Visit note: university walking-robot laboratory

The group teaches legged locomotion and wants a bipedal humanoid research robot: two legs, two light arms, no head and no gripping hands. Students will run balance and gait code on it, push it, and repair it with hand tools on a bench. With the other laboratories that asked, we expect 20 robots a year.

What they need:
- 18 driven axes: six in each leg, three in each arm. No payload.
- About 1 m tall, and at most 1.15 m standing with the arms down. At most 500 mm wide in the same stance, to pass between the posts of their gantry.
- At most 35 kg, so that two people can lift it. The carrying point must take 400 N upward.
- Knee bend of at least 110 degrees, thigh forward at least 80, leg out sideways at least 75. Joint speed 700 degrees/s.
- It must stand on one leg for as long as the experiment lasts. One foot must take 600 N from the floor.
- 48 V on board, and one hour's running at a mean 300 W. The battery must charge in place and also be exchangeable between classes.
- It carries their computer: 117 x 112 x 37 mm, VESA 75 threads, 12 V, 30 W.
- Motor power must be cut both at the robot and from across the room, while the computer keeps logging.
- A failed joint must be replaceable with hand tools.

It works indoors on hard floor and carpet. When it is switched off it hangs from their overhead gantry by ropes, so it need not stand unpowered.

Our maker is an ordinary robotics builder: machining, sheet metal, casting, moulding, printing, gear cutting, welding, finishing and electronics assembly are all available in-house or from regular suppliers.

The designer's answer:

**What one leg has to carry**

Standing on one leg without a time limit sets the drives. My link estimates add up to 9.2 kg for the torso and 10.2 kg for each side's leg and arm, 29.6 kg in all. The hip roll axes lie 130 mm from the middle. With the torso level and the free leg hanging straight, the stance hip holds 29.6 x 9.81 x 0.130 = 38 N m continuously. At the 35 kg limit it would be 45 N m, so I set a mass budget of 26 kg.

The second case is 600 N on one sole. I add a 100 N sideways push at the floor, because students will push it.

**Order of the hip axes, and the width between the legs**

From the torso down, each leg has hip pitch, hip roll, hip yaw, knee, ankle pitch and ankle roll. The two pitch drives stand back to back on one 24 mm pelvis plate. Half the plate (12 mm), the drive (43), a hub (16) and the hip block's wall (9) come to 80 mm. The roll drive's cover lug then reaches 49.5 mm from its axis. That makes 129.5 mm, so the roll axis sits at 130.

The shin is swept back 29 degrees: its ankle lies 144 mm behind and 260 mm below the knee. The knee fork's bridge therefore turns only 94 degrees behind the thigh's line for a bend of 123. A straight shin would have to bring the bridge round the full 123, into the thigh.

**Why the ankle motors sit in the shin**

Drives on the ankle axes would be the simplest choice. But a drive reaches 49.5 mm from its axis, and the pitch axis is only 42 mm above the floor, so the case would go through the sole. Both drives therefore sit in the shin, one facing in and one out. Each turns a 50 mm crank, and rods of 186 and 89 mm reach an axle over the heel. Moving together they pitch the foot; moving against each other they roll it.

**One drive family, two motor lengths**

All 18 drives share one layout: a frameless motor with 85 mm stator, and a two-stage planetary set nested inside the rotor. The 10 mm stack is taken as 0.8 N m continuous and 2.3 peak, the 18 mm stack as 1.6 and 4.1. Gear efficiency is taken as 93%, and the drives' torques are rounded down.

- Hip pitch, hip roll and knee: long motor, 28:1, 1.6 x 28 x 0.93 = 41 N m continuous. The short motor would give 20, too little for the hip roll's 38 N m or for the bent knee's estimated 33. Peaks are held at 76, 80 and 90 N m to protect the gear flanks.
- Hip yaw: short motor, 28:1, 20 N m and 45 peak, against an estimated 17 in a one-leg stance.
- Arms: short motor, 16:1, 11 N m and 34 peak. An arm held out asks at most (1.2 x 0.27 + 0.4 x 0.53) x 9.81 = 5 N m.
- Ankle: the two drives together give at least 17 N m in pitch (51 peak) and 11 in roll (32 peak). On one foot, 17 N m holds the load 17 / 290 = 59 mm ahead of the ankle. The toe is 137 mm ahead and asks 40 N m, which is peak duty only.

**Bearings and the torque path**

At hip pitch the leg hangs from one side. Its bearing sees 600 N x 81 mm plus 100 N x 629 mm, or 112 N m of tilt. A slim 40 x 51 crossed roller bearing is good for 60, so hip pitch and hip yaw get a 50 x 66 one, good for 200.

A one-sided knee would put 600 N x 37 mm plus 100 N x 339 mm = 56 N m on the slim bearing, which leaves almost no margin. Knee and hip roll therefore have forks, with an idler bearing opposite the drive.

Six M4 output screws on a 30 mm circle hold about 6 x 5 kN x 0.15 x 15 mm = 67 N m by friction. The knee peaks at 90. Three 4 mm dowels carry it instead, at 90 / (3 x 0.015) = 2 kN each. Their holes in flange and cheek are reamed and placed within 0.02 mm. That doesn't yet make any cheek fit any drive: the two zones can ask 0.04 mm of play, and a 4.03 mm hole leaves 0.018 round a 4.012 mm dowel. The cheek's holes must become larger or the zones tighter.

**Links that suit twenty robots**

Forty thighs a year, and twenty shins of each hand, don't justify casting patterns. The pelvis and most links are milled from 7075; the torso's plates, the upper arms and the foot plates from 6061. Pocket corners in thigh and shin are wide enough for an 8 mm cutter. One thigh serves both legs. Drive cases are turned from 6061 and then milled; the stator lies in the wall, which carries its heat out. Chest, arm and forearm covers are printed in PA12. The sole is moulded rubber, bonded to a 6 mm foot plate.

Motors, gear sets, bearings, rod ends, blowers, battery and connectors are bought.

**Power, stopping and cables**

A 48 V, 8 Ah pack holds 384 Wh. It slides in from the front and latches in a rail. The computer hangs inside the rear panel. A stop button and a radio receiver are in series with the contactor coils, and the computer's 12 V supply branches off ahead of the contactors. There are no brakes, since the robot hangs when off; the cage plates have four 7 mm rope eyes. A stop pressed in mid-stride, though, drops 29.6 kg beside any student who stands there. Before release it needs a slack, shock-absorbing bridle from the eyes to the gantry, worn whenever the motors are live; its length and the jerk on the eyes are to be worked out.

Each leg has one 7 mm harness outside the links, clipped at every joint down to the knee, with a loop for its motion. Inside, it would need a bore through each of those drives. Only the shoulder pitch drive is hollow: a 4 mm lead runs through its 6.5 mm tube, so pitch just twists it. Six blowers cool the hip pitch and knee drives.

**Building and repairing it**

Each drive is built and closed as a unit. Gears go in from the front, then the rotor from behind, the output bearing on selected shims, the stator, and last the cover, whose board plugs onto the motor's terminals. The torso follows, then hip drives, legs and arms. Each shin slides onto the thigh's idler and is closed by the cheek, so a knee drive comes out by the reverse route. A hip pitch drive needs its leg off first.

**Check against the brief**

- 18 axes: met, six in each leg and three in each arm.
- Height: met with the arms down. 629 mm of leg and 388 of torso make 1,017 mm; the shoulder plugs reach 1,023.
- Width: met, 441 mm over the shoulder drives.
- Mass: 29.6 kg by estimate, inside 35 but over my 26 kg budget. To be weighed.
- Knee 110, thigh forward 80, leg out 75 degrees: met, with 123, 95 and 88.
- 700 degrees/s: to be tested. It asks 117 x 28 = 3,270 rpm of the hip and knee motors; at the ankles the motor speed also depends on the cranks' angle.
- One-leg stance: to be tested for heat. 41 N m against 38 is a thin margin, used up at 32 kg. If the hip roll drive overheats, it needs a blower besides its fins.
- 600 N on a foot: to be tested. The ankle's 51 N m lets that force act about 85 mm ahead of the pitch axis, which puts about 80 MPa in the foot plate where its pocket begins.
- 400 N lift: met by calculation, with 42 MPa at the handle's narrowest section, where 6061-T6 yields at about 240.
- One hour at 300 W: met, 384 / 300 = 1.28 h from a new pack.
- Charging and exchange: met. A rear socket charges the pack in place; exchange means six chest screws, two plugs and a latch.
- Computer: met, on its VESA 75 threads, with 12 V x 2.5 A = 30 W from a 5 A converter.
- Both stops: the button is met, with the computer still powered. The radio cuts the same circuit; its reach across the room is to be tested.
- Joint replacement: not yet met at knee and hip roll, where a spare drive's dowels may not enter the cheek until its holes or the zones are changed as above; met elsewhere. Hand tools are enough: M3 and M4 socket screws hold every drive, and a punch knocks the cheeks off their dowels.
- Hard floor and carpet: to be tested. The rubber sole has 2.5 mm grooves, but its grip and the toe's clearance over carpet aren't shown.

Weak spots that stay open: shoulder roll and both ankle axes have no stop lugs and rely on the controller. What they strike on an overrun, and whether an arm can trap a hand, must be worked out, and lugs added where needed. Hip pitch and hip roll have none either, and there the danger is plain: under a student's faulty code a leg can crush a hand against the torso. Before release both need lugs that stop the thigh while a hand still fits between it and the torso, beyond the brief's 80 degrees forward and 75 out; their angles, and their strength against a leg swung at full speed, are to be worked out. No lug saves fingers higher up: at 80 degrees the hip block's front face, 42 mm from the pitch axis, has turned to within 10 mm of the torso's floor, 52 mm above that axis, so a yellow label low on the chest, over each hip, warns to keep hands out while the motors are live. Three needs are still missed: the model doesn't yet have the hip lugs, the bridle to the gantry or cheeks that fit any drive. Hip pitch peaks at 76 N m, above the 67 that its screws hold by friction, and its dowels stand in drilled holes with 0.1 mm of play, so that joint can shift slightly at its peak; the holes in hub and hip block must be reamed instead. Until the hip lugs are in, the leg must roll out past 88 degrees backward to clear the torso. With toes fully down and the foot fully rolled, the upper crank clears the knee fork by an estimated 1.8 mm. What tolerances and overshoot leave of that is to be worked out, then checked on the first leg.

design.py (build123d, millimetres) builds the pieces and their assembly, and ends with product, the parts list, where each made piece names the folder of its shop programs. Its other words: bodies: what moves as one, the first standing still; joins: how the copies of a body hold; joints: a tree, each at 0 in the pose drawn; flexible: thin and springy; loops: pins that close a linkage; couples: gears, screws, belts and cables; cables: drawn only; order: each copy with the way it comes from, and how far; show: about six seconds of the product at work; yearly: how many are made in a year; spec: the ratings, loads, sizes and flows of such a product; drives: what moves each axis; tools: tool points with their payload; balances: it walks, flies, swims or balances; tolerances: datums, sizes and fits that matter, by piece. Part 1 of 4:

FILE: design.py
"""Headless 1 m biped with 18 planetary drives. Links are drawn for the left side: x to the robot's left, y to its back, z up."""
import math
from collections import defaultdict, namedtuple

from build123d import *


# Skeleton
HIP_X, HIP_DROP = 130, 34  # roll axis, from the middle of the hip pitch axis
YAW_Z, KNEE_Z = -72, -256  # yaw output and knee axis, from the roll axis
ANKLE = (144, -260)  # pitch axis, from the knee; the shin is swept back so that the knee can fold
ANKLE_DROP, SOLE_Z = 12, -30  # roll axis under the pitch axis; floor, from the roll axis
SHOULDER_X, SHOULDER_Z = 171, 336
ELBOW = (-55, -266)
HAND_X, HAND_Z = 13, -262
LEAN, LIST = -1, -1  # torso, about x and y
POSE = {  # degrees about the link's own x (pitch), y (roll) and z (yaw); the ankles keep the soles flat
    "left": dict(hip_pitch=-6.5, hip_roll=3.5, hip_yaw=1, knee=17, shoulder_pitch=45.5, shoulder_roll=-6.5, elbow=-121),
    "right": dict(hip_pitch=-28, hip_roll=-6, hip_yaw=-3, knee=26.5, shoulder_pitch=41, shoulder_roll=20, elbow=-117),
}

# Screws and fits
PITCH = {2.5: 0.45, 3: 0.5, 4: 0.7, 5: 0.8, 6: 1.0}
CLEAR = {2.5: 2.9, 3: 3.4, 4: 4.5, 5: 5.5, 6: 6.6}
SINK = {2.5: 5.2, 3: 6.2, 4: 7.8, 5: 9.5}  # counterbores
PLAY, GRIP, LEAD, EDGE = 0.06, 0.04, 0.4, 0.8  # pilot clearance, press, lead-in, eased edge
NIP, SEAT_NIP = 0.02, 0.01  # the light press of pins and plugs, and of bearing seats (M7, k5)
F7 = 0.02  # under size, of a shaft that runs in a plain bush
CORNER = 4.25  # inside corners, for an 8 mm cutter
SUNK_UNDER = 0.1  # a countersunk head, under its face

# Drive: z = 0 is the face that it is screwed down on, the output looks up, the plug lies toward +x
Bearing = namedtuple("Bearing", "bore outside width under shoulder nose screw_r screws")  # under: from the output's face; the rest is what clamps it
Build = namedtuple("Build", "stack sun bearing forked", defaults=[False])  # sun: the first stage's teeth; forked: it turns a fork's cheek
SLIM = Bearing(40, 51, 5, 3.5, 44, 64, 28.5, 6)  # crossed rollers for a tilt of 60 N m: arms, ankles, and forks with an idler
WIDE = Bearing(50, 66, 8, 2, 53.5, 79, 36, 12)  # sealed crossed rollers for 200 N m, where a leg hangs on one bearing
SHORT, LONG = 10, 18  # stator stacks
STACKS = {SHORT: "Short", LONG: "Long"}
BUILDS = {"Short": Build(SHORT, 30, SLIM), "Yaw": Build(SHORT, 15, WIDE), "Long": Build(LONG, 15, SLIM, forked=True), "Pitch": Build(LONG, 15, WIDE)}
TORQUE = {SHORT: (0.8, 2.3), LONG: (1.6, 4.1)}  # the motors' rated and peak N m
PEAK = {"hip pitch": 76, "hip roll": 80, "hip yaw": 45, "knee": 90}  # N m at which the drivers hold the current, so that the flanks stay under 1500 MPa
EFFICIENCY, JOINT_SPEED = 0.93, 700
BODY_D, NOSE_H, OUT_RISE = 90, 2.5, 8
BOLT_R, LUG_R, LOW_LUG = 46, 3.5, 7
COVER_LUGS = (90, 270)  # the cover's own two screws
BOSS_D, BOSS_H, COVER_T = 72, 11, 3
OUT_R, DOWEL_D, PILOT_D, PILOT_H = 15, 4, 12, 2.5
OUT_DOWEL_L = 8  # hip roll and knee ask more than the screws' friction holds: three dowels, pressed half way into the flange, carry it into the cheek
DRILLED_FIT, REAMED_FIT = (DOWEL_D + 0.1, 3.5), (DOWEL_D + PLAY / 2, OUT_DOWEL_L / 2 + 1)  # a link's holes for an output's dowels, across and deep
DOWEL_PLACE = 0.02  # the zone in which the reamed ones lie, so that any cheek goes on any drive
SHIM, DRAW = 0.2, 0.05  # an output bearing's rings come up to 0.12 narrow: each lies on a shim picked from 0.15 to 0.4, which leaves its screws DRAW to pull up
FLANGE_T, CARRIER_SEAT, WIDE_CARRIER_R = 8.5 - DRAW, 3.5, 21  # the wide carrier's screws stand close to the ring that they clamp
RETAINER_T, RETAINER_GAP, EAR_R, EAR_HALF, EAR_TURN = 5 - DRAW, 0.5, 38, 32, -60  # the ear is the shoulder's stop
SEAL, SEAL_GROOVE, SEAL_GAP = (42.5, 1), (-2.7, -1.4), 0.1  # O-ring, squeezed 15 %
MODULE, RING_TEETH, LAST_SUN, PLANETS = 0.5, 90, 30, (3, 4)  # both stages run in one ring; a sun of 15 has planets of 37, with a profile shift
FIRST_WIDTH, CAGE_PLATE, FRONT_PLATE = {SHORT: 3.5, LONG: 6}, 1.5, 3.5
GEAR_D, TUBE_D, FRONT_WALL, ROOT_R = 50, 53, 2.5, 31.5
REAR_RACE_Z, CAP_Z, GEAR_Z, STACK_Z, END_TURNS = 4, 7, 9.5, 9, 3
STATOR_D, STATOR_RIM, GAP_D, AIR_GAP, YOKE_D, SLOTS, POLES = 85, 1.2, 65, 0.5, 57, 24, 28
STATOR_KEY = (-39.25, 0)
HUB_BACK, HUB_Z, HUB_T, HUB_RIM, HUB_WINDOW_R = -1.5, 1, 1.5, 15, 14.5
SUN_SHAFT, KNURL, SLEEVE_BORE, TIP_COLLAR = 11, (30, 0.08), 5.5, (10.1, 12.5, 1.5)
STEM_D, STEM_THREAD, STEM_RELIEF, STEM_SLOT, STEM_BUSH = 3.5, 2.5, (1.8, 1.5), 1, (3, 6, 4)
CABLE_TUBE, TUBE_PITCH, TUBE_NOSE, TUBE_SEAT, TUBE_THREAD, TUBE_BUSH_L = (6.5, 8), 0.5, (7.4, 1), 4, 3.2, 5.5  # it screws into the flange, M8 x 0.5, until its nose seats
MAGNET_GAP = 0.4  # from the output's magnet to the bush behind it
RING_MAGNET, STEM_MAGNET, OUT_MAGNET = (43, 51, 1.5), (3, 12, 2.5), (8, 12, 4)  # the rotor's has the motor's poles and lies far out: its sensor has 55 mT from it and 6 from the output's, whose sensor it doesn't reach
ROTOR_BEARING, TIP_BEARING, IDLER_BEARING = (12, 21, 5), (10, 19, 5), (15, 24, 5)  # 6801, 6800 and 6802
WAVE_WASHER = (15.3, 18.6, 0.25, 1)  # bore, outside, sheet, height at 25 N; 1.9 high when free
ROOM_D, COVER_FLOOR, BOARD_D, BOARD_BORE, BOARD_Z, BOARD_T, POST_R = 68, 1.5, 66, 13, -4, 1.6, 29
COVER_NOTCH = (4.5, 1.2)  # one at each of the board's posts
COVER_RING = (52, 3)  # on the back of the hollow drive
RECESS_D, RECESS_DEEP = 46, 0.3  # in the back of each cover
SHIELD_D, SHIELD_T = RECESS_D - 0.4, 0.8  # the steel disc that lies there at the hip pitch
SOCKET_X, SOCKET_W, SOCKET_H, PLUG_END = (22, 32), 14, 5.4, 58  # XT30 (2+2); the plug's boot stands out past the housing
SOCKET_PINS = [(SOCKET_X[0] + 3, y) for y in (5, 0, -3.5, -5.5)]
PIN_R, PHASE_ANGLES, THERMISTOR_ANGLE, PHASE_PIN, PHASE_SOCKET = 30.4, (90, 180, 270), 22.5, 2, (3, 4)  # the stator's pins
SLOT_W, SLOT_END = 16, PLUG_END + 8  # way for the plug in each link
SECTOR_T, SECTOR_END = 4, 76.5
FIN_H, FIN_BODY_D, IDLER_PILOT_D = 19, 86, 83
HIP_FIN_H = FIN_H + SHORT - LONG  # the long motor, which one leg's stance needs, takes 8 of the fins' length
IDLER_BODY_D, IDLER_RIB_H, IDLER_H = 85, 28, 30
OVERRUN = 5  # degrees from the end of a range to its stop


def front_z(stack):
    """The housing's front face."""
    return STACK_Z + stack + END_TURNS + 2.5 + FRONT_WALL


def output_z(stack):
    """The output flange's face."""
    return front_z(stack) + OUT_RISE


def race_z(build):
    """The output bearing's rear face."""
    return output_z(build.stack) - build.bearing.under - build.bearing.width


def carrier_z(stack):
    """The front face of the last stage's carrier."""
    return output_z(stack) - FLANGE_T - DRAW


def ratio(build):
    return (1 + RING_TEETH // build.sun) * (1 + RING_TEETH // LAST_SUN)


def polar(radius, angles, centre=(0, 0)):
    return [(centre[0] + radius * math.cos(math.radians(a)), centre[1] + radius * math.sin(math.radians(a))) for a in angles]


def spaced(count, first=0.0):
    return [first + k * 360 / count for k in range(count)]


def both(*points):
    """The points and their mirror images across the first coordinate."""
    return [(s * u, v) for u, v in points for s in (1, -1)]


def drive_bolts(centre=(0, 0), plug=0):
    return polar(BOLT_R, spaced(8, plug + 22.5), centre)


def idler_bolts(centre=(0, 0)):
    return polar(BOLT_R, spaced(4, 45), centre)


def output_bolts(toward=0, centre=(0, 0)):
    return polar(OUT_R, spaced(6, toward + 30), centre)


def output_dowels(toward=0, centre=(0, 0)):
    return polar(OUT_R, spaced(3, toward), centre)


def carrier_bolts(bearing):
    return polar(OUT_R, spaced(3, 60)) if bearing is SLIM else polar(WIDE_CARRIER_R, spaced(8, 22.5))


def retainer_bolts(bearing):
    return polar(bearing.screw_r, spaced(bearing.screws))


BOARD_POSTS, COVER_BOLTS, PHASE_PADS = polar(POST_R, spaced(4, 45)), polar(BOLT_R, COVER_LUGS), polar(PIN_R, PHASE_ANGLES)
THERMISTOR_PADS = polar(PIN_R, (THERMISTOR_ANGLE - 2.5, THERMISTOR_ANGLE + 2.5))
OUTPUT_SENSOR, ROTOR_SENSOR = (9.3, 90), (RING_MAGNET[0] / 2 - 1, -45)  # radius and angle on the board
POCKET_Z = TIP_BEARING[2] + WAVE_WASHER[3] - FLANGE_T  # the floor of the tip bearing's pocket, from the flange's face
STEM_MAGNET_Z = BOARD_Z - 1.5
STEM_BUSH_Z = STEM_MAGNET_Z - MAGNET_GAP - STEM_BUSH[2]
SECTOR_ANGLES = (-67.5, -22.5, 22.5, 67.5)

# Torso: the origin is the middle of the hip pitch axis
INNER_X, SIDE_T, SIDE_WEB = 92, 7, 2
FRONT_Y, BACK_Y, NOSE_Y = -50, 140, -53
FLOOR_Z, FLOOR_TOP, FLOOR_SKIN, PELVIS_SINK = 52, 62, 3, 6
DECK_Z, DECK_TOP, DECK_SKIN = 275, 285, 4
SIDE_BOLTS_TOP, SIDE_BOLTS_LOW = (-32, -13, 6, 25, 44, 84, 125), (-36, 12, 60, 112)
WAIST = [(FRONT_Y, 250, 6), (-2, 222, 62), (-2, 104, 55), (FRONT_Y, 88, 3)]  # the side plate's cut-out for the chest cover
SIDE_POCKETS = [
    [(-30, 249), (50, 249), (50, 270), (-30, 270)],
    [(74, 252), (134, 252), (134, 270), (74, 270)],
    [(-14, 244), (35, 244), (13, 186)],
    [(45, 253), (15, 175), (78, 175)],
    [(57, 244), (85, 175), (134, 175), (134, 244)],
    [(16, 168), (110, 84), (83, 168)],
    [(90, 168), (119, 88), (134, 88), (134, 168)],
    [(9, 164), (-2, 91), (92, 91)],
]
PAD = (-47, 90, 53, 88, 2)
BUMPER_X, BUMPER = 64, (28, 10, 1.5)
WARNING, WARNING_AT = (44, 24, 0.2), (58, 110)  # a label on the chest's front, over each hip, where the hip block closes on the floor
RAIL_TOP, RAIL_DEEP, RAIL_BOLTS = 78, 8, both((62, -46))
CHEST_BOLTS = [(x, 72) for x in (-82, -41, 0, 41, 82)] + [(0, 279.5)]
CHEST = [(63, -55, 90, 93), (86, -56, 89, 96), (270, -66, 75, 97), (284, -55, 79, 92)]  # height, front, half widths of front and back
CHEST_WALL, CHEST_BLEND, GRIP_HOLE, GRIP_DEEP, GRIP_BLEND = 2, 16, (-50, 50, 216, 256), 24, 2
CAGE_X, CAGE_T, CAGE_TOP = 66, 10, 388
ROPE_EYES = [(y, CAGE_TOP - 8) for y in (-42, 50)]  # for the gantry's bridle, fore and aft of the centre of mass
CAGE_BOLTS = both(*((CAGE_X + CAGE_T / 2, y) for y in (-30, 42, 122)))
SILL_DEEP, SILL_H, SILL_STEP = 12, 12, (14, 3)  # its ends stand higher: how long, and by how much
HANDLE_Z, HANDLE_T, HANDLE_END, HANDLE_BOLTS, HANDLE_ROOT = 372, 11, 188, (114, 134), 8
PELVIS_X, RING_R, PELVIS_WEB, PELVIS_HEAD = 12, 53, 5, (28, -47, 16)
PELVIS_BOLTS = [(0, y) for y in (-36, 34, 66, 98, 128)]
HIP_BLOWER = (132, 0)
PANEL_T = 2
PANEL_BOLTS = [(x, z) for x in (-60, 20, 60) for z in ((FLOOR_Z + FLOOR_TOP) / 2, (DECK_Z + DECK_TOP) / 2)]
BATTERY, BATTERY_Y, BATTERY_Z = (158, 78, 84), 8, RAIL_TOP + 0.5  # it slides out over the chest rail
BATTERY_EAR, BATTERY_PLUG, CHARGE_PLUG = (86, 36, 4), (52, 22), (-52, 22)  # its base's runners: reach, half length and thickness
GUIDE_BOLTS, GUIDE_SEAT, GUIDE_LIP, GUIDE_PLAY = both((86, -22), (86, 32)), FLOOR_TOP + 6, 4, 0.3
LATCH_AT, LATCH_H, LATCH_PIN, LATCH_TRAVEL, LATCH_THREAD = (20, -44), 15, 4, 4, (8, 1)  # index plunger M8 x 1
TAB_BOLTS = [(LATCH_AT[0] + s * 11.5, BATTERY_Z + LATCH_H / 2) for s in (1, -1)]
BATTERY_FRONT = BATTERY_Y - BATTERY[1] / 2
XT90, XT60 = (8, 20), (6.5, 14)  # the plugs' noses
COMPUTER, COMPUTER_Z, VESA = (117, 112, 37), 155, 75
COMPUTER_X = -22
STOP_AT, MAIN_PLUG_AT, RADIO_AT, RADIO = (0, 245), (72, 250), (76, 139), (36, 60, 11)
CHARGE_AT = (-72, 250)
STANDOFF_H = 8
POWER_BOARD, POWER_Y, POWER_HOLES = (127, 156), 44, both((59, -72), (59, 72))
CAPACITOR, CAPACITORS = (30, 35), [(x, -59) for x in (-33, 0, 33)]
CONTACTOR, CONTACTORS, CONTACTOR_PINS = (30, 30, 29), [(0, 35), (-32, 35)], both((4, 9), (4, -9))  # main and precharge
BUS_BOARD, BUS_Y, BUS_HOLES = (90, 56), 80, both((40, -23), (40, 23))
POWER_PORTS = {"battery": (34, 58), "stop button": (-42, 68), "radio": (-42, 58), "computer": (-8, -16), "bus board": (6, -16), "leg": (42, -4), "arm": (52, 36)}
FUSE_GAP = 18  # from a limb's fuse to its port
POWER_FUSES = [(12, POWER_PORTS["battery"][1])] + both(*((x, y - FUSE_GAP) for x, y in (POWER_PORTS["leg"], POWER_PORTS["arm"])))
BUS_PORTS = {"supply": (-28, -8.5), "computer": (0, 18), "leg": (26, 20), "arm": (39, 0)}
LEG_WAYS, GROMMET_D = both((60, 92)), 20  # holes in the floor for the legs' harnesses

# Hip and knee forks: the axis is x, the drive's output looks toward +x
FORK_X, FORK_R, CHEEK_T, IDLER_CHEEK_T = output_z(LONG), 25, 10, 8
BRIDGE_TOP, BRIDGE_Z, REBATE = -54, -67, 1.5
CHEEK_BOLTS = [(y, -60.5) for y in (-17.5, 0, 17.5)]
CHEEK_DOWEL, CHEEK_DOWELS = (6, 12), [(y, -60.5) for y in (-8.75, 8.75)]  # they carry the joint's torque into the fork
YAW_RANGE, YAW_LUG_HALF = 58, 14
OUTPUT_GRIP = 5.5  # metal under the heads of the output screws
HIP_HUB_D, HIP_HUB_H, BLOCK_T, BLOCK_GRIP, BLOCK_PLATE_T, BLOCK_R = 72, 16, 9, 7, 7, 26
BLOCK_SPAN, BLOCK_ROOT, GUSSET = (-60, 7), 3, 19  # where its two plates meet, the fillet there, and the gusset over the roll drive
BLOCK_X = PELVIS_X + output_z(LONG) + HIP_HUB_H - HIP_X
ROLL_Y = output_z(LONG) - FORK_X  # the roll drive's seat
SHIN_BOLTS, SHIN_BOLT_SEAT, TAIL_X, TAIL_END = [(0, y) for y in (-18, -5, 56)], BRIDGE_Z + 7.5, 8, 63

# Thigh
THIGH_X, CUP_R, CUP_H, CUP_FLARE = 11, 50, 16, 12
CUP_TOP = YAW_Z - output_z(SHORT)
THIGH_BLOWER, BLOWER_R, BLOWER_T, BLOWER_EAR, BLOWER_FLAT, SPACER_T = (-6, -175), 29, 28, 24.5, -34, 5
KNEE_PLUG, KNEE_RANGE, SWEEP = 45, 123, math.degrees(math.atan2(ANKLE[0], -ANKLE[1]))  # the knee is straight at -SWEEP
GUARD_HOLES = both((4, -133), (4, -173), (4, -213)) + [(0, -153), (0, -193)]

# Shin and foot
SHIN_X, SHIN_R, SHIN_SEAT, SHIN_WEB, SHIN_RIM = 12, 52, 5, 5, 2
UPPER_DRIVE, LOWER_DRIVE = (23, -119), (88, -195)
UPPER_PLUG, LOWER_PLUG = -90, 170
SHIN_LEAN = math.degrees(math.atan2(LOWER_DRIVE[1] - ANKLE[1], LOWER_DRIVE[0] - ANKLE[0]))
YOKE_X, YOKE_GAP, YOKE_R, YOKE_H, YOKE_W, YOKE_DEEP = 20, 11, 10.5, 33, 14, 25
PIN_D, PITCH_PIN_L, ROLL_PIN_L, BUSH_D, BUSH_FLANGE = 8, 40, 55, 10, 1
CROSS_X, CROSS_Y, CROSS_R = YOKE_GAP - BUSH_FLANGE - 0.1, 17, 8
SPOT_FACE_R = 3.5  # milled into the cross's slope, so that the set screw's drill starts square
CRANK_L, CRANK_R, CRANK_T, CRANK_ARM_T, CRANK_TIP_R = 50, 23, 17.5, 4.5, 8
ROD_X, ROD_PIVOT, ROD_D, ROD_THREAD = 37, (44, 22), 7, 15
ROD_L = {"upper": 186, "lower": 89}  # between the balls
ROD_END_H, ROD_IN, NARROW_BALL, WIDE_BALL = 27, 9, 8, 16
ANKLE_GAIN = {"pitch": 1.5, "roll": 0.95}  # the least that both rods make of one drive's torque, anywhere in the pitch range
STUD_L, RELIEF = 8.3, (4, 1.8)  # the axle's M5 ends, and the groove that their thread runs out in
AXLE_D, JOURNAL_D, POST_X, POST_BOLTS = 10, 6, 10, [(0, ROD_PIVOT[0] + dy) for dy in (-6, 7)]
POST_DOWELS = [(x, ROD_PIVOT[0] + dy) for x, dy in ((6, -8), (-6, 9))]  # in roll the rods twist the post more than its screws' friction holds
FOOT_DOWEL_L = 8
POST_FIT = (DOWEL_D + 0.05, FOOT_DOWEL_L / 2 + 1)  # the post's reamed holes for its dowels, across and deep
FOOT_TOP, FOOT_T = -14, 6
FOOT_SIDE = [(46, -137, 22), (52, -62, 60), (42, -32, 50), (48, 30, 150), (45, 72, 22)]
FOOT_HOLES = both((19, -120), (19, -88), (19, -56), (41, -88), (12, 63), (38, -122), (41, -56), (35, 18), (35, 59))
PIN_GROOVE, SET_SCREW_L, BUSH_L, ROLL_BASE, ROLL_DOWELS = (7.4, 3.4), 4, 7.5, (13, 4), [(0, -10), (0, 10)]  # the base's half width and height
ROLL_BLOCK_Y, ROLL_BLOCK_T, ROLL_BLOCK_X, ROLL_BLOCK_R, ROLL_BOLT_X = CROSS_Y + BUSH_FLANGE + 0.1, 10, 22, 9, 16
TREAD_PITCH, TREAD_DEEP = 16, 2.5

# Arm: the origin is where the shoulder's axes cross
BRACKET_X = CAGE_X + CAGE_T + output_z(SHORT) - SHOULDER_X
BRACKET_T, BRACKET_R, BRACKET_FLANGE, BRACKET_LUG = 6, 26, 7, (13, 4.5)  # the lug's half angle and height
ARM_X, ARM_FRONT, ARM_CHEEK, ARM_BACK, ARM_STEP, ARM_WALL = 24, -48, -38, -11, -54, 2
ARM_RING_T, ARM_POCKET, ARM_HOLE_Z, ARM_COVER_T, ARM_EDGE = 9, (-196, -64), -85, 2, 1.2
ELBOW_LUG_H = 6.5  # it meets the sector's end
ARM_SIDE_WAY = (-186, -150)
ARM_COVER_BOLTS = [(0, -59), (0, -203)]
FOREARM_X = -ARM_X + ARM_RING_T + output_z(SHORT)
FOREARM_T, FOREARM_R, FOREARM_W, WRIST_Z, WRIST_H, SLEEVE_TOP = 8, 24, 16, -220, 14, -56
WRIST_FACET = (13, 4)  # how long, and how deep at the end
SLEEVE_BOLTS = both(*((11, z) for z in (-68, -116, -164, -212)))
BALL_R, BALL_NECK_D = 29, 37

# Harness: clips on the links keep the loops from pulling on the plugs
TRUNK_D, ARM_TRUNK_D, LEAD_D, SIGNAL_D, FAN_D, PACK_D = 7, 6, 4, 3, 2, 5
PLUG_Z = BOARD_Z - SOCKET_H / 2
CLIP_W, CLIP_T, CLIP_REACH = 8, 1.1, 10
CAGE_CLIP, ARM_PLUG, ARM_SOCKET = (70, CAGE_TOP - 8), (5.5, 10), (ARM_TRUNK_D, 14)  # the arm's in-line plug passes through the shoulder's cable tube
LIFT_OUT = ((6, 0, 0), (0, 0, -30))  # a plug in an open slot is drawn out of its socket, then lifted
SIDE_CLIP, FORK_CLIP, THIGH_CLIP, SHIN_CLIP = (62, 255), (-20, -60), (26, -152), 22.5  # the last is a screw of the upper ankle's sector, in degrees ahead of the plug

ACROSS = {"x": Plane.YZ, "y": Plane(origin=(0, 0, 0), x_dir=(1, 0, 0), z_dir=(0, -1, 0)), "z": Plane.XY}  # sketches show (y, z), (x, z), (x, y)
ALONG = {"x": Vector(1, 0, 0), "y": Vector(0, 1, 0), "z": Vector(0, 0, 1)}
CUT = Mode.SUBTRACT


# ---------------------------------------------------------------- sketches and features


def point(axis, spot, at):
    """The sketch point on the plane across that axis."""
    return ACROSS[axis].from_local_coords(spot) + ALONG[axis] * at


def belt(*wheels):
    """The outline taut round (u, v, radius), counter-clockwise; a negative radius is a hollow."""
    runs, edges = [], []
    for (u0, v0, r0), (u1, v1, r1) in zip(wheels, wheels[1:] + wheels[:1]):
        lean = (r0 - r1) / math.hypot(u1 - u0, v1 - v0)
        heading = math.atan2(v1 - v0, u1 - u0) - math.acos(lean if abs(lean) < 1 - 1e-9 else math.copysign(1, lean))
        out = Vector(math.cos(heading), math.sin(heading))
        runs.append((Vector(u0, v0) + out * r0, Vector(u1, v1) + out * r1, Vector(-out.Y, out.X)))
    for (start, end, way), (following, _, _) in zip(runs, runs[1:] + runs[:1]):
        if (end - start).length > 1e-6:
            edges.append(Edge.make_line(start, end))
        if (following - end).length > 1e-6:
            edges.append(Edge.make_tangent_arc(end, way, following))
    return Face(Wire(edges))


def rounded(corners, radius=0):
    """A polygon whose corners (u, v) or (u, v, radius) are rounded."""
    corners = [(*c, radius)[:3] for c in corners]
    if sum(a[0] * b[1] - a[1] * b[0] for a, b in zip(corners, corners[1:] + corners[:1])) < 0:
        corners.reverse()
    wheels = []
    for k, (u, v, r) in enumerate(corners):
        here = Vector(u, v)
        back, on = ((Vector(*corners[j % len(corners)][:2]) - here).normalized() for j in (k - 1, k + 1))
        centre = here + (back + on).normalized() * r / math.sin(math.radians(back.get_angle(on) / 2))
        wheels.append((centre.X, centre.Y, math.copysign(r, on.cross(back).Z)))
    return belt(*wheels)


def oblong(u0, u1, v0, v1, radius=0):
    return rounded([(u0, v0), (u1, v0), (u1, v1), (u0, v1)], radius)


def wedge(inner, outer, half, toward=0):
    """A sector of a ring, half degrees to each side."""
    ends = [polar(r, (toward - half, toward, toward + half)) for r in (inner, outer)]
    return Face(Wire([Edge.make_three_point_arc(*arc) for arc in ends] + [Edge.make_line(ends[0][k], ends[1][k]) for k in (0, 2)]))


def millable(sketch, radius=CORNER):
    """A pocket's outline with its corners rounded for the cutter."""
    return Face(sketch.faces()[0].outer_wire().offset_2d(-radius).offset_2d(radius))


def discs(centres, d):
    return [Face(Wire.make_circle(d / 2, Plane(origin=(*c, 0)))) for c in centres]


def prism(sketch, axis, start, end, mode=Mode.ADD):
    """Extrudes a sketch, or several, from start to end along the axis."""
    faces = [f for s in (sketch if isinstance(sketch, list) else [sketch]) for f in s.faces()]
    there = Location(ALONG[axis] * start) * ACROSS[axis].location
    extrude([f.moved(there) for f in faces], amount=abs(end - start), dir=ALONG[axis] * math.copysign(1, end - start), mode=mode)


def holes(axis, centres, d, start, end):
    prism(discs(centres, d), axis, start, end, CUT)


def tapped(axis, centres, size, start, end):
    """Blind threads, drilled three pitches deeper."""
    holes(axis, centres, size, start, end)
    holes(axis, centres, size - PITCH[size], end, end + math.copysign(3 * PITCH[size], end - start))


def sunk(axis, centres, size, start, seat, end):
    """Counterbored holes; the heads bear on seat."""
    holes(axis, centres, SINK[size], start, seat)
    holes(axis, centres, CLEAR[size], seat, end)


def countersunk(centres, start, end):
    """Holes along z for M2.5 screws to ISO 10642, whose heads lie just under start."""
    holes("z", centres, CLEAR[2.5], start, end)
    lead_in("z", centres, CLEAR[2.5], start, math.copysign(1, end - start), (5.6 - CLEAR[2.5]) / 2 + SUNK_UNDER)


def lead_in(axis, centres, d, at, inward, size=LEAD):
    """Chamfers the mouths of bores that go in along the axis (inward 1) or against it (-1)."""
    add([Solid.make_cone(d / 2 + size, d / 2, size, Plane(origin=point(axis, c, at), z_dir=ALONG[axis] * inward)) for c in centres], mode=CUT)


def ease(builder, axis, at, size=EDGE):
    """Chamfers the outline of the face that lies across the axis there."""
    flats = [f for f in builder.faces().filter_by(ACROSS[axis]) if abs(f.center().dot(ALONG[axis]) - at) < 1e-4]
    chamfer([e for f in flats for e in f.outer_wire().edges()], size)


def turned(profile, mode=Mode.ADD):
    """Revolves corners (radius, z) about z; a third number chamfers the corner."""
    points = []
    for k, corner in enumerate(profile):
        here = Vector(corner[0], 0, corner[1])
        beside = [Vector(p[0], 0, p[1]) for p in (profile[k - 1], profile[(k + 1) % len(profile)])]
        points += [here + (p - here).normalized() * corner[2] for p in beside] if len(corner) > 2 else [here]
    revolve(Face(Wire.make_polygon(points)), Axis.Z, mode=mode)


def tube(bore, outside, z0, z1):
    return [(bore / 2, z0), (outside / 2, z0), (outside / 2, z1), (bore / 2, z1)]


def knurled(d, teeth):
    """The section of a straight knurl."""
    crests, roots = polar(d / 2 + KNURL[1], spaced(teeth)), polar(d / 2 - KNURL[1], spaced(teeth, 180 / teeth))
    return rounded([corner for tooth in zip(crests, roots) for corner in tooth])


def rib_wheels(body_d, angles, lug=LUG_R, room=0):
    """For belt: each rib between its two hollows, and the body after it."""
    body, wheels, at = body_d / 2, [], BOLT_R
    for a in angles:
        off = math.asin((lug + CORNER) / (body + CORNER))
        if (body + CORNER) * math.cos(off) > at:  # a low rib has no flanks
            off = math.acos(((body + CORNER) ** 2 + at**2 - (lug + CORNER) ** 2) / (2 * (body + CORNER) * at))
        before, after = polar(body + CORNER, (a - math.degrees(off), a + math.degrees(off)))
        wheels += [(*before, room - CORNER), (*polar(at, [a])[0], lug + room), (*after, room - CORNER), (0, 0, body + room)]
    return wheels


def ribbed(body_d=BODY_D, angles=tuple(spaced(8, 22.5)), lugs=(), room=0):
    """A drive's outline: the round body, and a rib or lug for each screw. With room, the pocket that takes it."""
    return belt(*rib_wheels(body_d, sorted([*angles, *lugs]), room=room))


def drive_seat(axis, centre, plug, face, deep, bridge=0):
    """The pilot bore for a drive's boss, with the way for its plug. bridge: metal that stays over that way."""
    inward = math.copysign(1, deep - face)
    holes(axis, [centre], BOSS_D, face, deep)
    lead_in(axis, [centre], BOSS_D, face, inward)
    prism(oblong(BOSS_D / 2 - 8, SLOT_END, -SLOT_W / 2, SLOT_W / 2, CORNER).moved(Pos(*centre) * Rot(0, 0, plug)), axis, face + inward * bridge, deep, CUT)


def output_seat(axis, face, back, toward, centre=(0, 0), grip=OUTPUT_GRIP, punch=False, fit=DRILLED_FIT):
    """Where a link bolts on an output: a bore for the flange's pilot, six screws, three dowels. punch: a small hole between each two screws, to knock the link off its dowels."""
    out = math.copysign(1, face - back)
    holes(axis, [centre], PILOT_D, face, back)
    lead_in(axis, [centre], PILOT_D, face, -out)
    holes(axis, output_bolts(toward, centre), CLEAR[4], face, back)
    if grip:
        holes(axis, output_bolts(toward, centre), SINK[4], back, face - out * grip)
    holes(axis, output_dowels(toward, centre), fit[0], face, face - out * fit[1])
    if punch:
        holes(axis, polar(OUT_R, spaced(6, toward), centre), 2, face, back)


def mirrored(piece):
    with BuildPart() as other:
        add(mirror(piece, Plane.YZ, mode=Mode.PRIVATE))
    return other.part


# ---------------------------------------------------------------- the drives


def housing(build, ribs="drilled"):
    """The stator lies in its wall, the gears in the tube inside the rotor. ribs: drilled, tapped, or low ones that are tapped."""
    stack, bearing = build.stack, build.bearing
    front, race, lugs, seat = front_z(stack), race_z(build), COVER_T + LOW_LUG, (bearing.outside - SEAT_NIP) / 2
    top, stack_end, wall, cap = front + NOSE_H, STACK_Z + stack, min(front - FRONT_WALL, race - 2), ROTOR_BEARING[1] / 2
    root, bore, nose = wall - (1.5 if bearing is SLIM else 2.5), (STATOR_D + PLAY) / 2, (bearing.nose - PLAY) / 2
    if bearing is SLIM:  # the ring gear is its outer ring's shoulder
        mouth = [(GEAR_D / 2, race - SHIM - 0.2), (seat, race - SHIM - 0.2)]
    else:
        mouth = [(GEAR_D / 2, wall), (bearing.shoulder / 2 + 0.75, wall), (bearing.shoulder / 2 + 0.75, race - 0.5), (seat - 2.75, race - 0.5), (seat - 2.75, race - SHIM), (seat, race - SHIM)]
    with BuildPart() as case:
        prism(ribbed(lugs=COVER_LUGS), "z", COVER_T, lugs)
        prism(discs([(0, 0)], BODY_D) if ribs == "low" else ribbed(), "z", lugs, front)
        turned([(0, front), (nose, front), (nose, top, LEAD), (0, top)])
        turned([(cap + 1.5, COVER_T), (bore + 0.3, COVER_T), (bore, COVER_T + 0.3), (bore, stack_end), (bore - STATOR_RIM, stack_end), (bore - STATOR_RIM, wall), (ROOT_R, wall), (ROOT_R, root),
                (TUBE_D / 2, root), (TUBE_D / 2, CAP_Z), (cap + 1.5, CAP_Z)], CUT)  # the motor's room
        holes("z", [STATOR_KEY], 2 * CORNER, COVER_T, STACK_Z)
        turned([(0, COVER_T), (cap - 1.5, COVER_T), (cap - 1.5, REAR_RACE_Z), (cap + PLAY / 4, REAR_RACE_Z), (cap + PLAY / 4, GEAR_Z), (GEAR_D / 2, GEAR_Z), *mouth, (seat, top), (0, top)], CUT)
        lead_in("z", [(0, 0)], 2 * cap + PLAY / 2, GEAR_Z, -1, 0.3)
        lead_in("z", [(0, 0)], 2 * seat, top, -1, 0.3)
        holes("z", retainer_bolts(bearing), 2.5, root if bearing is SLIM else wall, top)
        holes("z", COVER_BOLTS, 2.5, COVER_T, lugs)
        holes("z", drive_bolts(), CLEAR[3] if ribs == "drilled" else 3, COVER_T, lugs if ribs == "low" else front)
    return case.part


def make_short_housing():
    return housing(BUILDS["Short"], "tapped")


def make_smooth_housing():
    return housing(BUILDS["Short"], "low")


def make_yaw_housing():
    return housing(BUILDS["Yaw"])


def make_long_housing():
    return housing(BUILDS["Long"])


def make_pitch_housing():
    return housing(BUILDS["Pitch"])


def bare_cover():
    floor, spigot = COVER_FLOOR - BOSS_H, STATOR_D / 2
    with BuildPart() as cover:
        prism(ribbed(lugs=COVER_LUGS), "z", 0, COVER_T)
        turned([(0, RECESS_DEEP - BOSS_H), (RECESS_D / 2, RECESS_DEEP - BOSS_H), (RECESS_D / 2, -BOSS_H), ((BOSS_D - PLAY) / 2, -BOSS_H, EDGE), ((BOSS_D - PLAY) / 2, 0), (0, 0)])
        turned([(spigot - 1.5, COVER_T), (spigot, COVER_T), (spigot, COVER_T + 1.5), (spigot - 1.5, COVER_T + 1.5)])
        holes("z", [(0, 0)], ROOM_D, BOARD_Z, COVER_T)
        holes("z", [(0, 0)], 2 * spigot - 3, COVER_T / 2, COVER_T)
        with BuildSketch(mode=Mode.PRIVATE) as room:  # four posts carry the board
            Circle(ROOM_D / 2)
            for a in spaced(4, 45):
                with Locations(Rot(0, 0, a) * Pos(POST_R + 4, 0)):
                    SlotCenterToCenter(8, 6, mode=CUT)
            fillet([v for v in room.vertices() if abs(math.hypot(v.X, v.Y) - ROOM_D / 2) < 1e-4 and v.X < POST_R], 3.25)
        prism(room.sketch, "z", floor, BOARD_Z, CUT)
        prism(oblong(SOCKET_X[1] - 3, BOSS_D, -SOCKET_W / 2 - 0.5, SOCKET_W / 2 + 0.5, 3.25), "z", -BOSS_H, BOARD_Z + 0.5, CUT)  # plug window
        holes("z", BOARD_POSTS, 2.5, -BOSS_H, BOARD_Z)
        wide, deep = COVER_NOTCH
        prism([belt((*post, wide / 2), (*rim, wide / 2)) for post, rim in zip(BOARD_POSTS, polar(BOSS_D / 2, spaced(4, 45)))], "z", -BOSS_H, deep - BOSS_H, CUT)
        holes("z", drive_bolts(), CLEAR[3], 0, COVER_T)
        countersunk(COVER_BOLTS, 0, COVER_T)
    return cover.part


def make_drive_cover():
    """Its boss holds the bush in which the encoder's stem runs"""
    _, seat, length = STEM_BUSH
    with BuildPart() as cover:
        add(bare_cover())
        prism(discs([(0, 0)], seat + 3), "z", COVER_FLOOR - BOSS_H, STEM_BUSH_Z + length)
        holes("z", [(0, 0)], seat, STEM_BUSH_Z, STEM_BUSH_Z + length)
        lead_in("z", [(0, 0)], seat, STEM_BUSH_Z + length, -1, 0.3)
    return cover.part


def make_encoder_shield():
    """The hip pitch drives stand back to back: soft steel on each cover keeps its output's magnet from the other's sensor."""
    with BuildPart() as shield:
        prism(discs([(0, 0)], SHIELD_D), "z", 0, SHIELD_T)
    return shield.part


def tube_bush_end():
    return TUBE_BUSH_L - BUSH_FLANGE - BOSS_H


def make_hollow_cover():
    """The shoulder's: the cable tube turns in its bush."""
    across, back = COVER_RING[0], -BOSS_H - COVER_RING[1]
    with BuildPart() as cover:
        add(bare_cover())
        turned([(11, back, 0.5), (across / 2, back, EDGE), (across / 2, RECESS_DEEP - BOSS_H), (0, RECESS_DEEP - BOSS_H), (0, -BOSS_H), (11, -BOSS_H)])
        prism(discs([(0, 0)], BUSH_D + 3), "z", COVER_FLOOR - BOSS_H, tube_bush_end())
        holes("z", [(0, 0)], BUSH_D, back, 0)
        lead_in("z", [(0, 0)], BUSH_D, -BOSS_H, 1, 0.3)
        holes("z", polar(18.5, spaced(6, 30)), 5.5, back, -BOSS_H)
    return cover.part


def flange(bearing, hollow=False):
    """z = 0 is its face. The carrier is screwed to its back and clamps the bearing's inner ring; the rotor's front bearing slides in it."""
    journal, shoulder, pilot = (bearing.bore + SEAT_NIP) / 2, bearing.shoulder / 2, (PILOT_D - PLAY) / 2
    with BuildPart() as output:
        turned([(0, -FLANGE_T), (journal, -FLANGE_T, 0.3), (journal, -bearing.under), (shoulder, -bearing.under), (shoulder, 0, LEAD), (pilot, 0), (pilot, PILOT_H, LEAD), (0, PILOT_H)])
        if bearing is SLIM:
            turned(tube(SEAL[0], bearing.shoulder, *SEAL_GROOVE), CUT)
        holes("z", [(0, 0)], TIP_BEARING[1] + PLAY / 2, -FLANGE_T, POCKET_Z)
        lead_in("z", [(0, 0)], TIP_BEARING[1] + PLAY / 2, -FLANGE_T, 1, 0.3)
        holes("z", [(0, 0)], CABLE_TUBE[0] if hollow else STEM_THREAD, POCKET_Z, PILOT_H)
        if hollow:
            holes("z", [(0, 0)], CABLE_TUBE[1], POCKET_Z, POCKET_Z + TUBE_THREAD)
            holes("z", [(0, 0)], CABLE_TUBE[1] - TUBE_PITCH, POCKET_Z, POCKET_Z + TUBE_SEAT)
            lead_in("z", [(0, 0)], CABLE_TUBE[0], PILOT_H, -1)
        holes("z", output_bolts(), 4, -FLANGE_T, 0)
        holes("z", output_dowels(), DOWEL_D, -FLANGE_T, 0)
        sunk("z", carrier_bolts(bearing), 3, 0, -CARRIER_SEAT, -FLANGE_T)
    return output.part


def make_output_flange():
    return flange(SLIM)


def make_hollow_flange():
    return flange(SLIM, hollow=True)


def make_wide_flange():
    return flange(WIDE)


def make_inner_shim():
    return ring(SLIM.bore + 0.1, SLIM.shoulder - 0.5, SHIM)


def make_outer_shim():
    return ring(GEAR_D - 3, SLIM.outside - 0.2, SHIM)


def make_wide_inner_shim():
    return ring(WIDE.bore + 0.1, WIDE.shoulder - 0.5, SHIM)


def make_wide_outer_shim():
    return ring(WIDE.outside - 5.5, WIDE.outside - 0.2, SHIM)


def retainer(bearing, ear=False):
    """z = 0 is its face. It pilots on the output bearing and clamps the outer ring; on the slim one, the O-ring runs in its bore."""
    lip, seat, rim = RETAINER_GAP - bearing.under, (bearing.outside + PLAY) / 2, bearing.nose / 2 - 0.1
    bore = bearing.shoulder / 2 + SEAL_GAP
    inside = [(bore, 0), (bore, lip + 0.3, 0.3), (seat - 1.8, lip + 0.3), (seat - 1.8, lip)] if bearing is SLIM else [(seat - 2.8, 0), (seat - 2.8, lip)]
    with BuildPart() as cap:
        turned([*inside, (seat, lip), (seat, -RETAINER_T, 0.3), (rim, -RETAINER_T), (rim, 0, 0.3) if not ear else (rim, 0)])
        if ear:
            prism(wedge(rim - 1, EAR_R, EAR_HALF), "z", -RETAINER_T, 0)
        countersunk(retainer_bolts(bearing), 0, -RETAINER_T)
    return cap.part


def make_retainer():
    return retainer(SLIM)


def make_shoulder_retainer():
    return retainer(SLIM, ear=True)


def make_wide_retainer():
    return retainer(WIDE)


def make_rotor_hub():  # a cup round the gears' tube, with the magnets bonded on its rim
    rim, top, pilot, boss, stop = (YOKE_D - PLAY) / 2, HUB_Z + HUB_T, (RING_MAGNET[0] - PLAY) / 2, ROTOR_BEARING[0] / 2 + 1.3, STACK_Z - 0.5
    with BuildPart() as hub:
        turned([(SUN_SHAFT / 2, HUB_BACK), (boss, HUB_BACK), (boss, HUB_Z - 0.5), (pilot, HUB_Z - 0.5), (pilot, HUB_Z), (rim, HUB_Z), (rim, stop - 1), (rim + 1, stop - 1), (rim + 1, stop), (rim, stop),
                (rim, HUB_RIM, 0.3), (TUBE_D / 2 + 0.6, HUB_RIM), (TUBE_D / 2 + 0.6, top), (boss, top), (boss, REAR_RACE_Z), (SUN_SHAFT / 2, REAR_RACE_Z, 0.3)])
        holes("z", polar(HUB_WINDOW_R, spaced(6)), 10, HUB_BACK, top)
    return hub.part


def make_cable_tube():
    """It turns with the shoulder's output, carries the output's magnet, and shields the cable from the rotor."""
    (bore, outside), (nose, nose_l), end = CABLE_TUBE, TUBE_NOSE, output_z(SHORT) + POCKET_Z + TUBE_SEAT
    tail, journal = -BOSS_H - BUSH_FLANGE - 0.5, (outside - F7) / 2
    with BuildPart() as sleeve:
        turned([(bore / 2, tail), (journal, tail, 0.3), (journal, end - nose_l - 0.5), (nose / 2, end - nose_l), (nose / 2, end), (bore / 2, end)])
    return sleeve.part


def encoder_stem(stack):
    """Screwed into the flange up to its shoulder, by the slot in its tail. The magnet is bonded on the tail, which runs in the cover's bush."""
    tail, seat, shoulder, end = STEM_BUSH_Z + 0.5, STEM_MAGNET_Z + STEM_MAGNET[2], output_z(stack) + POCKET_Z, output_z(stack) + PILOT_H - 0.5
    journal, neck, relief = (STEM_BUSH[0] - 1.5 * F7) / 2, STEM_RELIEF[0] / 2, shoulder + STEM_RELIEF[1]
    with BuildPart() as stem:
        turned([(0, tail), (journal, tail, 0.3), (journal, seat), (STEM_D / 2, seat), (STEM_D / 2, shoulder), (neck, shoulder), (neck, relief), (STEM_THREAD / 2, relief), (STEM_THREAD / 2, end, 0.3), (0, end)])
        prism(oblong(-STEM_D, STEM_D, -STEM_SLOT / 2, STEM_SLOT / 2), "z", tail, tail + STEM_SLOT, CUT)
    return stem.part


def make_short_encoder_stem():
    return encoder_stem(SHORT)


def make_long_encoder_stem():
    return encoder_stem(LONG)


def make_tip_sleeve():
    """Pressed on a small sun's tip once the planets are on. z = 0 is the shoulder for the front bearing."""
    (_, collar, thick), (bore, _, width) = TIP_COLLAR, TIP_BEARING
    with BuildPart() as sleeve:
        turned([(SLEEVE_BORE / 2, -thick), (collar / 2, -thick), (collar / 2, 0), ((bore + SEAT_NIP) / 2, 0), ((bore + SEAT_NIP) / 2, width, 0.3), (SLEEVE_BORE / 2, width)])
    return sleeve.part


def make_tip_collar():
    """Slipped on a large sun's tip once the planets are on, as the shoulder for the front bearing."""
    return ring(*TIP_COLLAR)


def make_driver_board():  # z = 0 is the side toward the rotor
    with BuildPart() as board:
        prism(discs([(0, 0)], BOARD_D), "z", 0, BOARD_T)
        holes("z", [(0, 0)], BOARD_BORE, 0, BOARD_T)
        holes("z", BOARD_POSTS, 2.7, 0, BOARD_T)
        holes("z", PHASE_PADS, PHASE_SOCKET[0] + 0.1, 0, BOARD_T)
        holes("z", SOCKET_PINS[:2], 2, 0, BOARD_T)
    return board.part


def make_phase_socket():
    """Its collar lies on the board's rotor side, at z = 0."""
    with BuildPart() as socket:
        body, collar = (d / 2 for d in PHASE_SOCKET)
        turned([((PHASE_PIN - NIP) / 2, -6), (body, -6), (body, 0), (collar, 0), (collar, 0.6), ((PHASE_PIN - NIP) / 2, 0.6, 0.4)])
    return socket.part


def stator(stack):
    """Its terminals are rigid, and plug into the board as the cover goes on; the thermistor's two are sprung."""
    top, inner, outer, ends, board = STACK_Z + stack, GAP_D / 2 + 1, STATOR_D / 2 - 2, STACK_Z - END_TURNS, BOARD_Z + BOARD_T
    with BuildPart() as wound:
        turned([(GAP_D / 2, STACK_Z), (inner, STACK_Z), (inner, ends), (outer, ends), (outer, STACK_Z), (STATOR_D / 2, STACK_Z),
                (STATOR_D / 2, top, 0.3), (outer, top), (outer, top + END_TURNS), (inner, top + END_TURNS), (inner, top), (GAP_D / 2, top)])
        prism([oblong(GAP_D / 2 - 1, inner - 0.2, -0.6, 0.6).moved(Rot(0, 0, a)) for a in spaced(SLOTS, 7.5)], "z", STACK_Z, top, CUT)
        prism(discs([STATOR_KEY], 8), "z", ends, STACK_Z)
        legs = [Rot(0, 0, a) for a in (*PHASE_ANGLES, THERMISTOR_ANGLE)]
        prism([oblong(PIN_R - 1.2, outer - 3, -2.5, 2.5).moved(leg) for leg in legs], "z", COVER_T, ends)
        prism([oblong(PIN_R - 1.2, ROOM_D / 2 - 0.7, -2.5, 2.5).moved(leg) for leg in legs], "z", board + 1.4, COVER_T)
        prism(discs(PHASE_PADS, PHASE_PIN), "z", board - 5, board + 1.4)
        prism(discs(THERMISTOR_PADS, 1), "z", board, board + 1.4)
    return wound.part


def magnet_ring(stack):
    with BuildPart() as magnets:
        turned([(YOKE_D / 2, STACK_Z - 0.5, 0.3), (GAP_D / 2 - AIR_GAP, STACK_Z - 0.5, 0.3), (GAP_D / 2 - AIR_GAP, STACK_Z + stack + 0.5), (YOKE_D / 2, STACK_Z + stack + 0.5)])
    return magnets.part


def pitch_d(teeth):
    return MODULE * teeth

def stages(stack):
    """Where the wheels of each stage begin and end."""
    first = GEAR_Z + 0.5 + FIRST_WIDTH[stack]
    return (GEAR_Z + 0.5, first), (first + 2 * CAGE_PLATE, carrier_z(stack) - FRONT_PLATE)


def ring_gear(build):
    """Bonded in the housing's tube; the knurl at its front end takes the torque too."""
    pitch, outside, end = pitch_d(RING_TEETH) / 2 + 0.1, (GEAR_D - PLAY) / 2, stages(build.stack)[1][1]
    top = race_z(build) - SHIM if build.bearing is SLIM else end
    with BuildPart() as annulus:
        turned([(0, GEAR_Z), (outside, GEAR_Z, LEAD), (outside, top - 3), (0, top - 3)])
        prism(knurled(GEAR_D, 2 * KNURL[0]), "z", top - 3, top)
        holes("z", [(0, 0)], 2 * pitch, GEAR_Z, top)
        if top > end:
            holes("z", [(0, 0)], GEAR_D - 3, end, top)
    return annulus.part


def sun_sizes(build):
    """The sun shaft's bore, its neck inside the last sun, and its tip."""
    return (CABLE_TUBE[1] + 0.4, TIP_BEARING[0] + 0.6, TIP_BEARING[0] + SEAT_NIP) if build.sun == LAST_SUN else (STEM_D + 0.4, SLEEVE_BORE + 0.9, SLEEVE_BORE + NIP)


def planet_set(build):
    """The last four planets run on needles in a steel cage, which holds their pins at both ends. Its three dowels pass through the flange; at a fork they end half way, behind the cheek's."""
    (z0, z1), (z2, z3) = stages(build.stack)
    front, bearing, neck = carrier_z(build.stack), build.bearing, sun_sizes(build)[1]
    first, last = (polar(pitch_d(RING_TEETH + sun) / 4, spaced(count, 45)) for sun, count in zip((build.sun, LAST_SUN), PLANETS))
    with BuildPart() as planets:
        prism(discs(first, pitch_d(RING_TEETH - build.sun) / 2 - 0.2), "z", z0, z1)
        prism(belt(*((*at, 4) for at in first)) - discs([(0, 0)], pitch_d(build.sun) + 0.4)[0], "z", z1, z1 + CAGE_PLATE)
        prism(discs([(0, 0)], 39), "z", z1 + CAGE_PLATE, z2)
        prism(discs(last, pitch_d(RING_TEETH - LAST_SUN) / 2 - 0.2) + discs([(0, 0)], pitch_d(LAST_SUN + 2)) + discs(polar(17, spaced(PLANETS[1])), 4.6), "z", z2, z3)
        lip, boss, back = bearing.shoulder / 2 - 0.25, bearing.bore / 2 - 0.05, z3 + 0.2 * (bearing is WIDE)
        turned([(0, back), (lip, back), (lip, race_z(build) - SHIM), (boss, race_z(build) - SHIM), (boss, front), (0, front)])  # thick right out to the bearing's bore, so it doesn't dish
        if bearing is WIDE:
            prism(discs([(0, 0)], 39), "z", z3, back)
        prism(discs(output_dowels(), DOWEL_D + NIP), "z", front, output_z(build.stack) + (-OUT_DOWEL_L / 2 - 0.5 if build.forked else 3))
        holes("z", [(0, 0)], neck + 0.4, z1, z3)
        holes("z", [(0, 0)], TIP_BEARING[0] + 4, z3, front)
        holes("z", carrier_bolts(bearing), 3, z3, front)
    return planets.part


def sun_shaft(build):
    """The rotor's shaft: a knurl for the hub, the rear journal and the first sun. Ahead of the sun it only gets thinner, so the planet set slides on from the front."""
    (z0, z1), _ = stages(build.stack)
    (bore, neck, nose), rear, tip, pinion = sun_sizes(build), REAR_RACE_Z + ROTOR_BEARING[2], output_z(build.stack) - FLANGE_T, pitch_d(build.sun) / 2 - 0.1
    journal = (ROTOR_BEARING[0] + SEAT_NIP) / 2
    with BuildPart() as sun:
        turned([(0, HUB_BACK), ((SUN_SHAFT - NIP) / 2, HUB_BACK, 0.3), ((SUN_SHAFT - NIP) / 2, HUB_BACK + 1), (0, HUB_BACK + 1)])
        prism(knurled(SUN_SHAFT, KNURL[0]), "z", HUB_BACK + 1, REAR_RACE_Z + 0.2)
        turned([(0, REAR_RACE_Z + 0.2), (journal, REAR_RACE_Z + 0.2, 0.3), (journal, rear), (journal + 1, rear), (journal + 1, z0 - 0.2), (pinion, z0 - 0.2), (pinion, z1), (neck / 2, z1),
                (neck / 2, tip - TIP_COLLAR[2]), (nose / 2, tip - TIP_COLLAR[2]), (nose / 2, tip + TIP_BEARING[2], 0.3), (0, tip + TIP_BEARING[2])])
        holes("z", [(0, 0)], bore, HUB_BACK, tip + TIP_BEARING[2])
    return sun.part


def make_wave_washer():
    bore, outside, sheet, high = WAVE_WASHER
    rims = [Edge.make_spline([(*polar(d / 2, [a])[0], (high - sheet) / 2 * (1 + math.cos(math.radians(3 * a)))) for a in spaced(36)], periodic=True) for d in (bore, outside)]
    with BuildPart() as washer:
        extrude(Face.make_surface_from_curves(*rims), amount=sheet, dir=(0, 0, 1))
    return washer.part


def make_seal():
    with BuildPart() as seal:
        Torus(sum(SEAL) / 2, SEAL[1] / 2)
    return seal.part


def ring(bore, outside, width):
    with BuildPart() as plain:
        turned(tube(bore, outside, 0, width))
    return plain.part


def make_drive_socket():
    with BuildPart() as socket:
        prism(oblong(*SOCKET_X, -SOCKET_W / 2, SOCKET_W / 2), "z", BOARD_Z - SOCKET_H, BOARD_Z)
        prism(plug_nose(), "x", SOCKET_X[1] - 6, SOCKET_X[1], CUT)
    return socket.part


def plug_nose(over=0):
    """Keyed by two bevelled corners."""
    w, low, high = SOCKET_W / 2 - 1 + over, BOARD_Z - SOCKET_H + 0.8, BOARD_Z - 0.8
    return rounded([(-w, high), (-w, low + 1.2), (1.2 - w, low), (w - 1.2, low), (w, low + 1.2), (w, high)])


def make_drive_plug():
    with BuildPart() as plug:
        prism(oblong(SOCKET_X[1], PLUG_END, -SOCKET_W / 2, SOCKET_W / 2), "z", BOARD_Z - SOCKET_H, BOARD_Z)
        prism(plug_nose(NIP / 2), "x", SOCKET_X[1] - 5.5, SOCKET_X[1])
    return plug.part


def make_finned_ring():
    """Heat sink behind a shoulder's roll drive, which sits on z = 0."""
    with BuildPart() as fins:
        prism(ribbed(FIN_BODY_D, spaced(16)), "z", -FIN_H, 0)
        holes("z", [(0, 0)], BOSS_D, -FIN_H, 0)
        lead_in("z", [(0, 0)], BOSS_D, 0, -1)
        holes("z", [(0, 0)], IDLER_PILOT_D, -FIN_H, -4)
        prism(oblong(0, BODY_D, -SLOT_W / 2, SLOT_W / 2), "z", -BOSS_H, 0, CUT)
        holes("z", drive_bolts()[::2], CLEAR[3], -FIN_H, 0)
        tapped("z", idler_bolts()[::3], 3, -FIN_H, 10 - FIN_H)  # for a cable clip, on either arm
    return fins.part


def make_hip_finned_ring():
    """Between a hip's roll drive, which sits on z = 0, and its idler housing."""
    with BuildPart() as fins:
        prism(ribbed(FIN_BODY_D, spaced(16)), "z", -HIP_FIN_H, 0)
        holes("z", [(0, 0)], BOSS_D, -HIP_FIN_H, 0)
        lead_in("z", [(0, 0)], BOSS_D, 0, -1)
        holes("z", [(0, 0)], IDLER_PILOT_D, -HIP_FIN_H, -4)
        prism(oblong(0, BODY_D, -SLOT_W / 2, SLOT_W / 2), "z", -HIP_FIN_H, BOARD_Z + 0.5, CUT)
        holes("z", drive_bolts() + idler_bolts(), 3, -HIP_FIN_H, 0)
    return fins.part


def make_idler_housing():
    """Closes the back of a knee or hip roll drive and carries the stub for the fork's second bearing."""
    bore, width = IDLER_BEARING[0] + SEAT_NIP, IDLER_BEARING[2]
    pilot, end = (IDLER_PILOT_D - PLAY) / 2, FORK_X + IDLER_CHEEK_T - THIGH_X
    with BuildPart() as idler:
        prism(ribbed(IDLER_BODY_D, spaced(8)), "z", 0, IDLER_RIB_H)
        turned([(0, -1.2), (pilot, -1.2, 0.3), (pilot, IDLER_RIB_H), (pilot - 3, IDLER_H), (bore / 2 + 1.3, IDLER_H), (bore / 2 + 1.3, end - width), (bore / 2, end - width), (bore / 2, end, LEAD), (0, end)])
        turned([(0, -1.2), (pilot - 1.5, -1.2), (pilot - 1.5, IDLER_H - 2.5, 2), (4, IDLER_H - 2.5), (4, end), (0, end)], CUT)
        holes("z", idler_bolts(), CLEAR[3], 0, IDLER_RIB_H)
        tapped("z", [(BOLT_R, 0)], 3, IDLER_RIB_H, IDLER_RIB_H - 7)  # for a cable clip
    return idler.part


def make_clamp_ring():
    """Its two lugs are the hip yaw's stops."""
    bore = WIDE.nose + 0.2
    with BuildPart() as clamp:
        prism(ribbed(), "z", 0, SECTOR_T)
        prism([wedge(bore / 2, BODY_D / 2, 90 - YAW_RANGE - OVERRUN - YAW_LUG_HALF, a) for a in (90, 270)], "z", SECTOR_T, OUT_RISE + BRIDGE_Z - YAW_Z - 1)
        holes("z", [(0, 0)], bore, 0, SECTOR_T)
        holes("z", drive_bolts(), CLEAR[3], 0, SECTOR_T)
    return clamp.part


def sector(windows):
    with BuildPart() as clamp:
        prism(ribbed(), "z", 0, SECTOR_T)
        prism(wedge(SLIM.nose / 2 + 0.1, BODY_D, SECTOR_END), "z", 0, SECTOR_T, Mode.INTERSECT)
        holes("z", polar(BOLT_R, SECTOR_ANGLES), CLEAR[3], 0, SECTOR_T)
        if windows:
            prism([oblong(34.5, 41.5, -10, 10, 3.25).moved(Rot(0, 0, a)) for a in (-45, 0, 45)], "z", 0, SECTOR_T, CUT)
        else:
            holes("z", polar(38, (-45, 45)), 3.2, 0, SECTOR_T)
    return clamp.part


def make_elbow_sector():
    return sector(windows=False)


def make_ankle_sector():
    return sector(windows=True)


# ---------------------------------------------------------------- the torso


def make_left_side_plate():
    outer = INNER_X + SIDE_T
    with BuildPart() as plate:
        prism(rounded([(FRONT_Y, DECK_TOP, 1), *WAIST, (FRONT_Y, FLOOR_Z, 5), (120, FLOOR_Z, 5), (124, 37, 4), (BACK_Y, 37, 7), (BACK_Y, DECK_TOP, 1)]), "x", INNER_X, outer)
        ease(plate, "x", outer, 0.5)
        prism([rounded(corners, 3.25) for corners in SIDE_POCKETS], "x", INNER_X + SIDE_WEB, outer, CUT)
        prism(oblong(-28, 128, 66, 82, CORNER), "x", INNER_X, outer - SIDE_WEB, CUT)
        sunk("x", side_bolts(), 4, outer, outer - 4.2, INNER_X)
        holes("x", [(132, 45)], 9, INNER_X, outer)  # eye for a tether
        holes("x", [SIDE_CLIP, (112, 74)], 3, INNER_X, outer)
    return plate.part


def side_bolts():
    return [(y, (DECK_Z + DECK_TOP) / 2) for y in SIDE_BOLTS_TOP] + [(y, (FLOOR_Z + FLOOR_TOP) / 2) for y in SIDE_BOLTS_LOW]


def make_right_side_plate():
    return mirrored(make_left_side_plate())


def edge_threads(z0, z1):
    """The side plates' and the rear panel's threads in a plate between those heights."""
    for s in (1, -1):
        tapped("x", [p for p in side_bolts() if z0 < p[1] < z1], 4, s * INNER_X, s * (INNER_X - 11))
    tapped("y", [p for p in PANEL_BOLTS if z0 < p[1] < z1], 3, BACK_Y, BACK_Y - 7)


def make_floor():
    with BuildPart() as floor:
        prism(rounded([(-INNER_X, NOSE_Y, 2), (INNER_X, NOSE_Y, 2), (INNER_X, BACK_Y), (-INNER_X, BACK_Y)]), "z", FLOOR_Z, FLOOR_TOP)
        for s in (1, -1):
            prism([oblong(s * PELVIS_X, s * (INNER_X - 15), y0, y1, 6.5) for y0, y1 in ((-41, 42), (47, BACK_Y - 11))], "z", FLOOR_Z, FLOOR_TOP - FLOOR_SKIN, CUT)
        sunk("z", PELVIS_BOLTS, 5, FLOOR_TOP, FLOOR_TOP - PELVIS_SINK, FLOOR_Z)
        holes("z", RAIL_BOLTS + GUIDE_BOLTS + [(x, BUS_Y + y) for x, y in BUS_HOLES], 3, FLOOR_Z, FLOOR_TOP)
        holes("z", LEG_WAYS, GROMMET_D, FLOOR_Z, FLOOR_TOP)
        edge_threads(FLOOR_Z, FLOOR_TOP)
    return floor.part
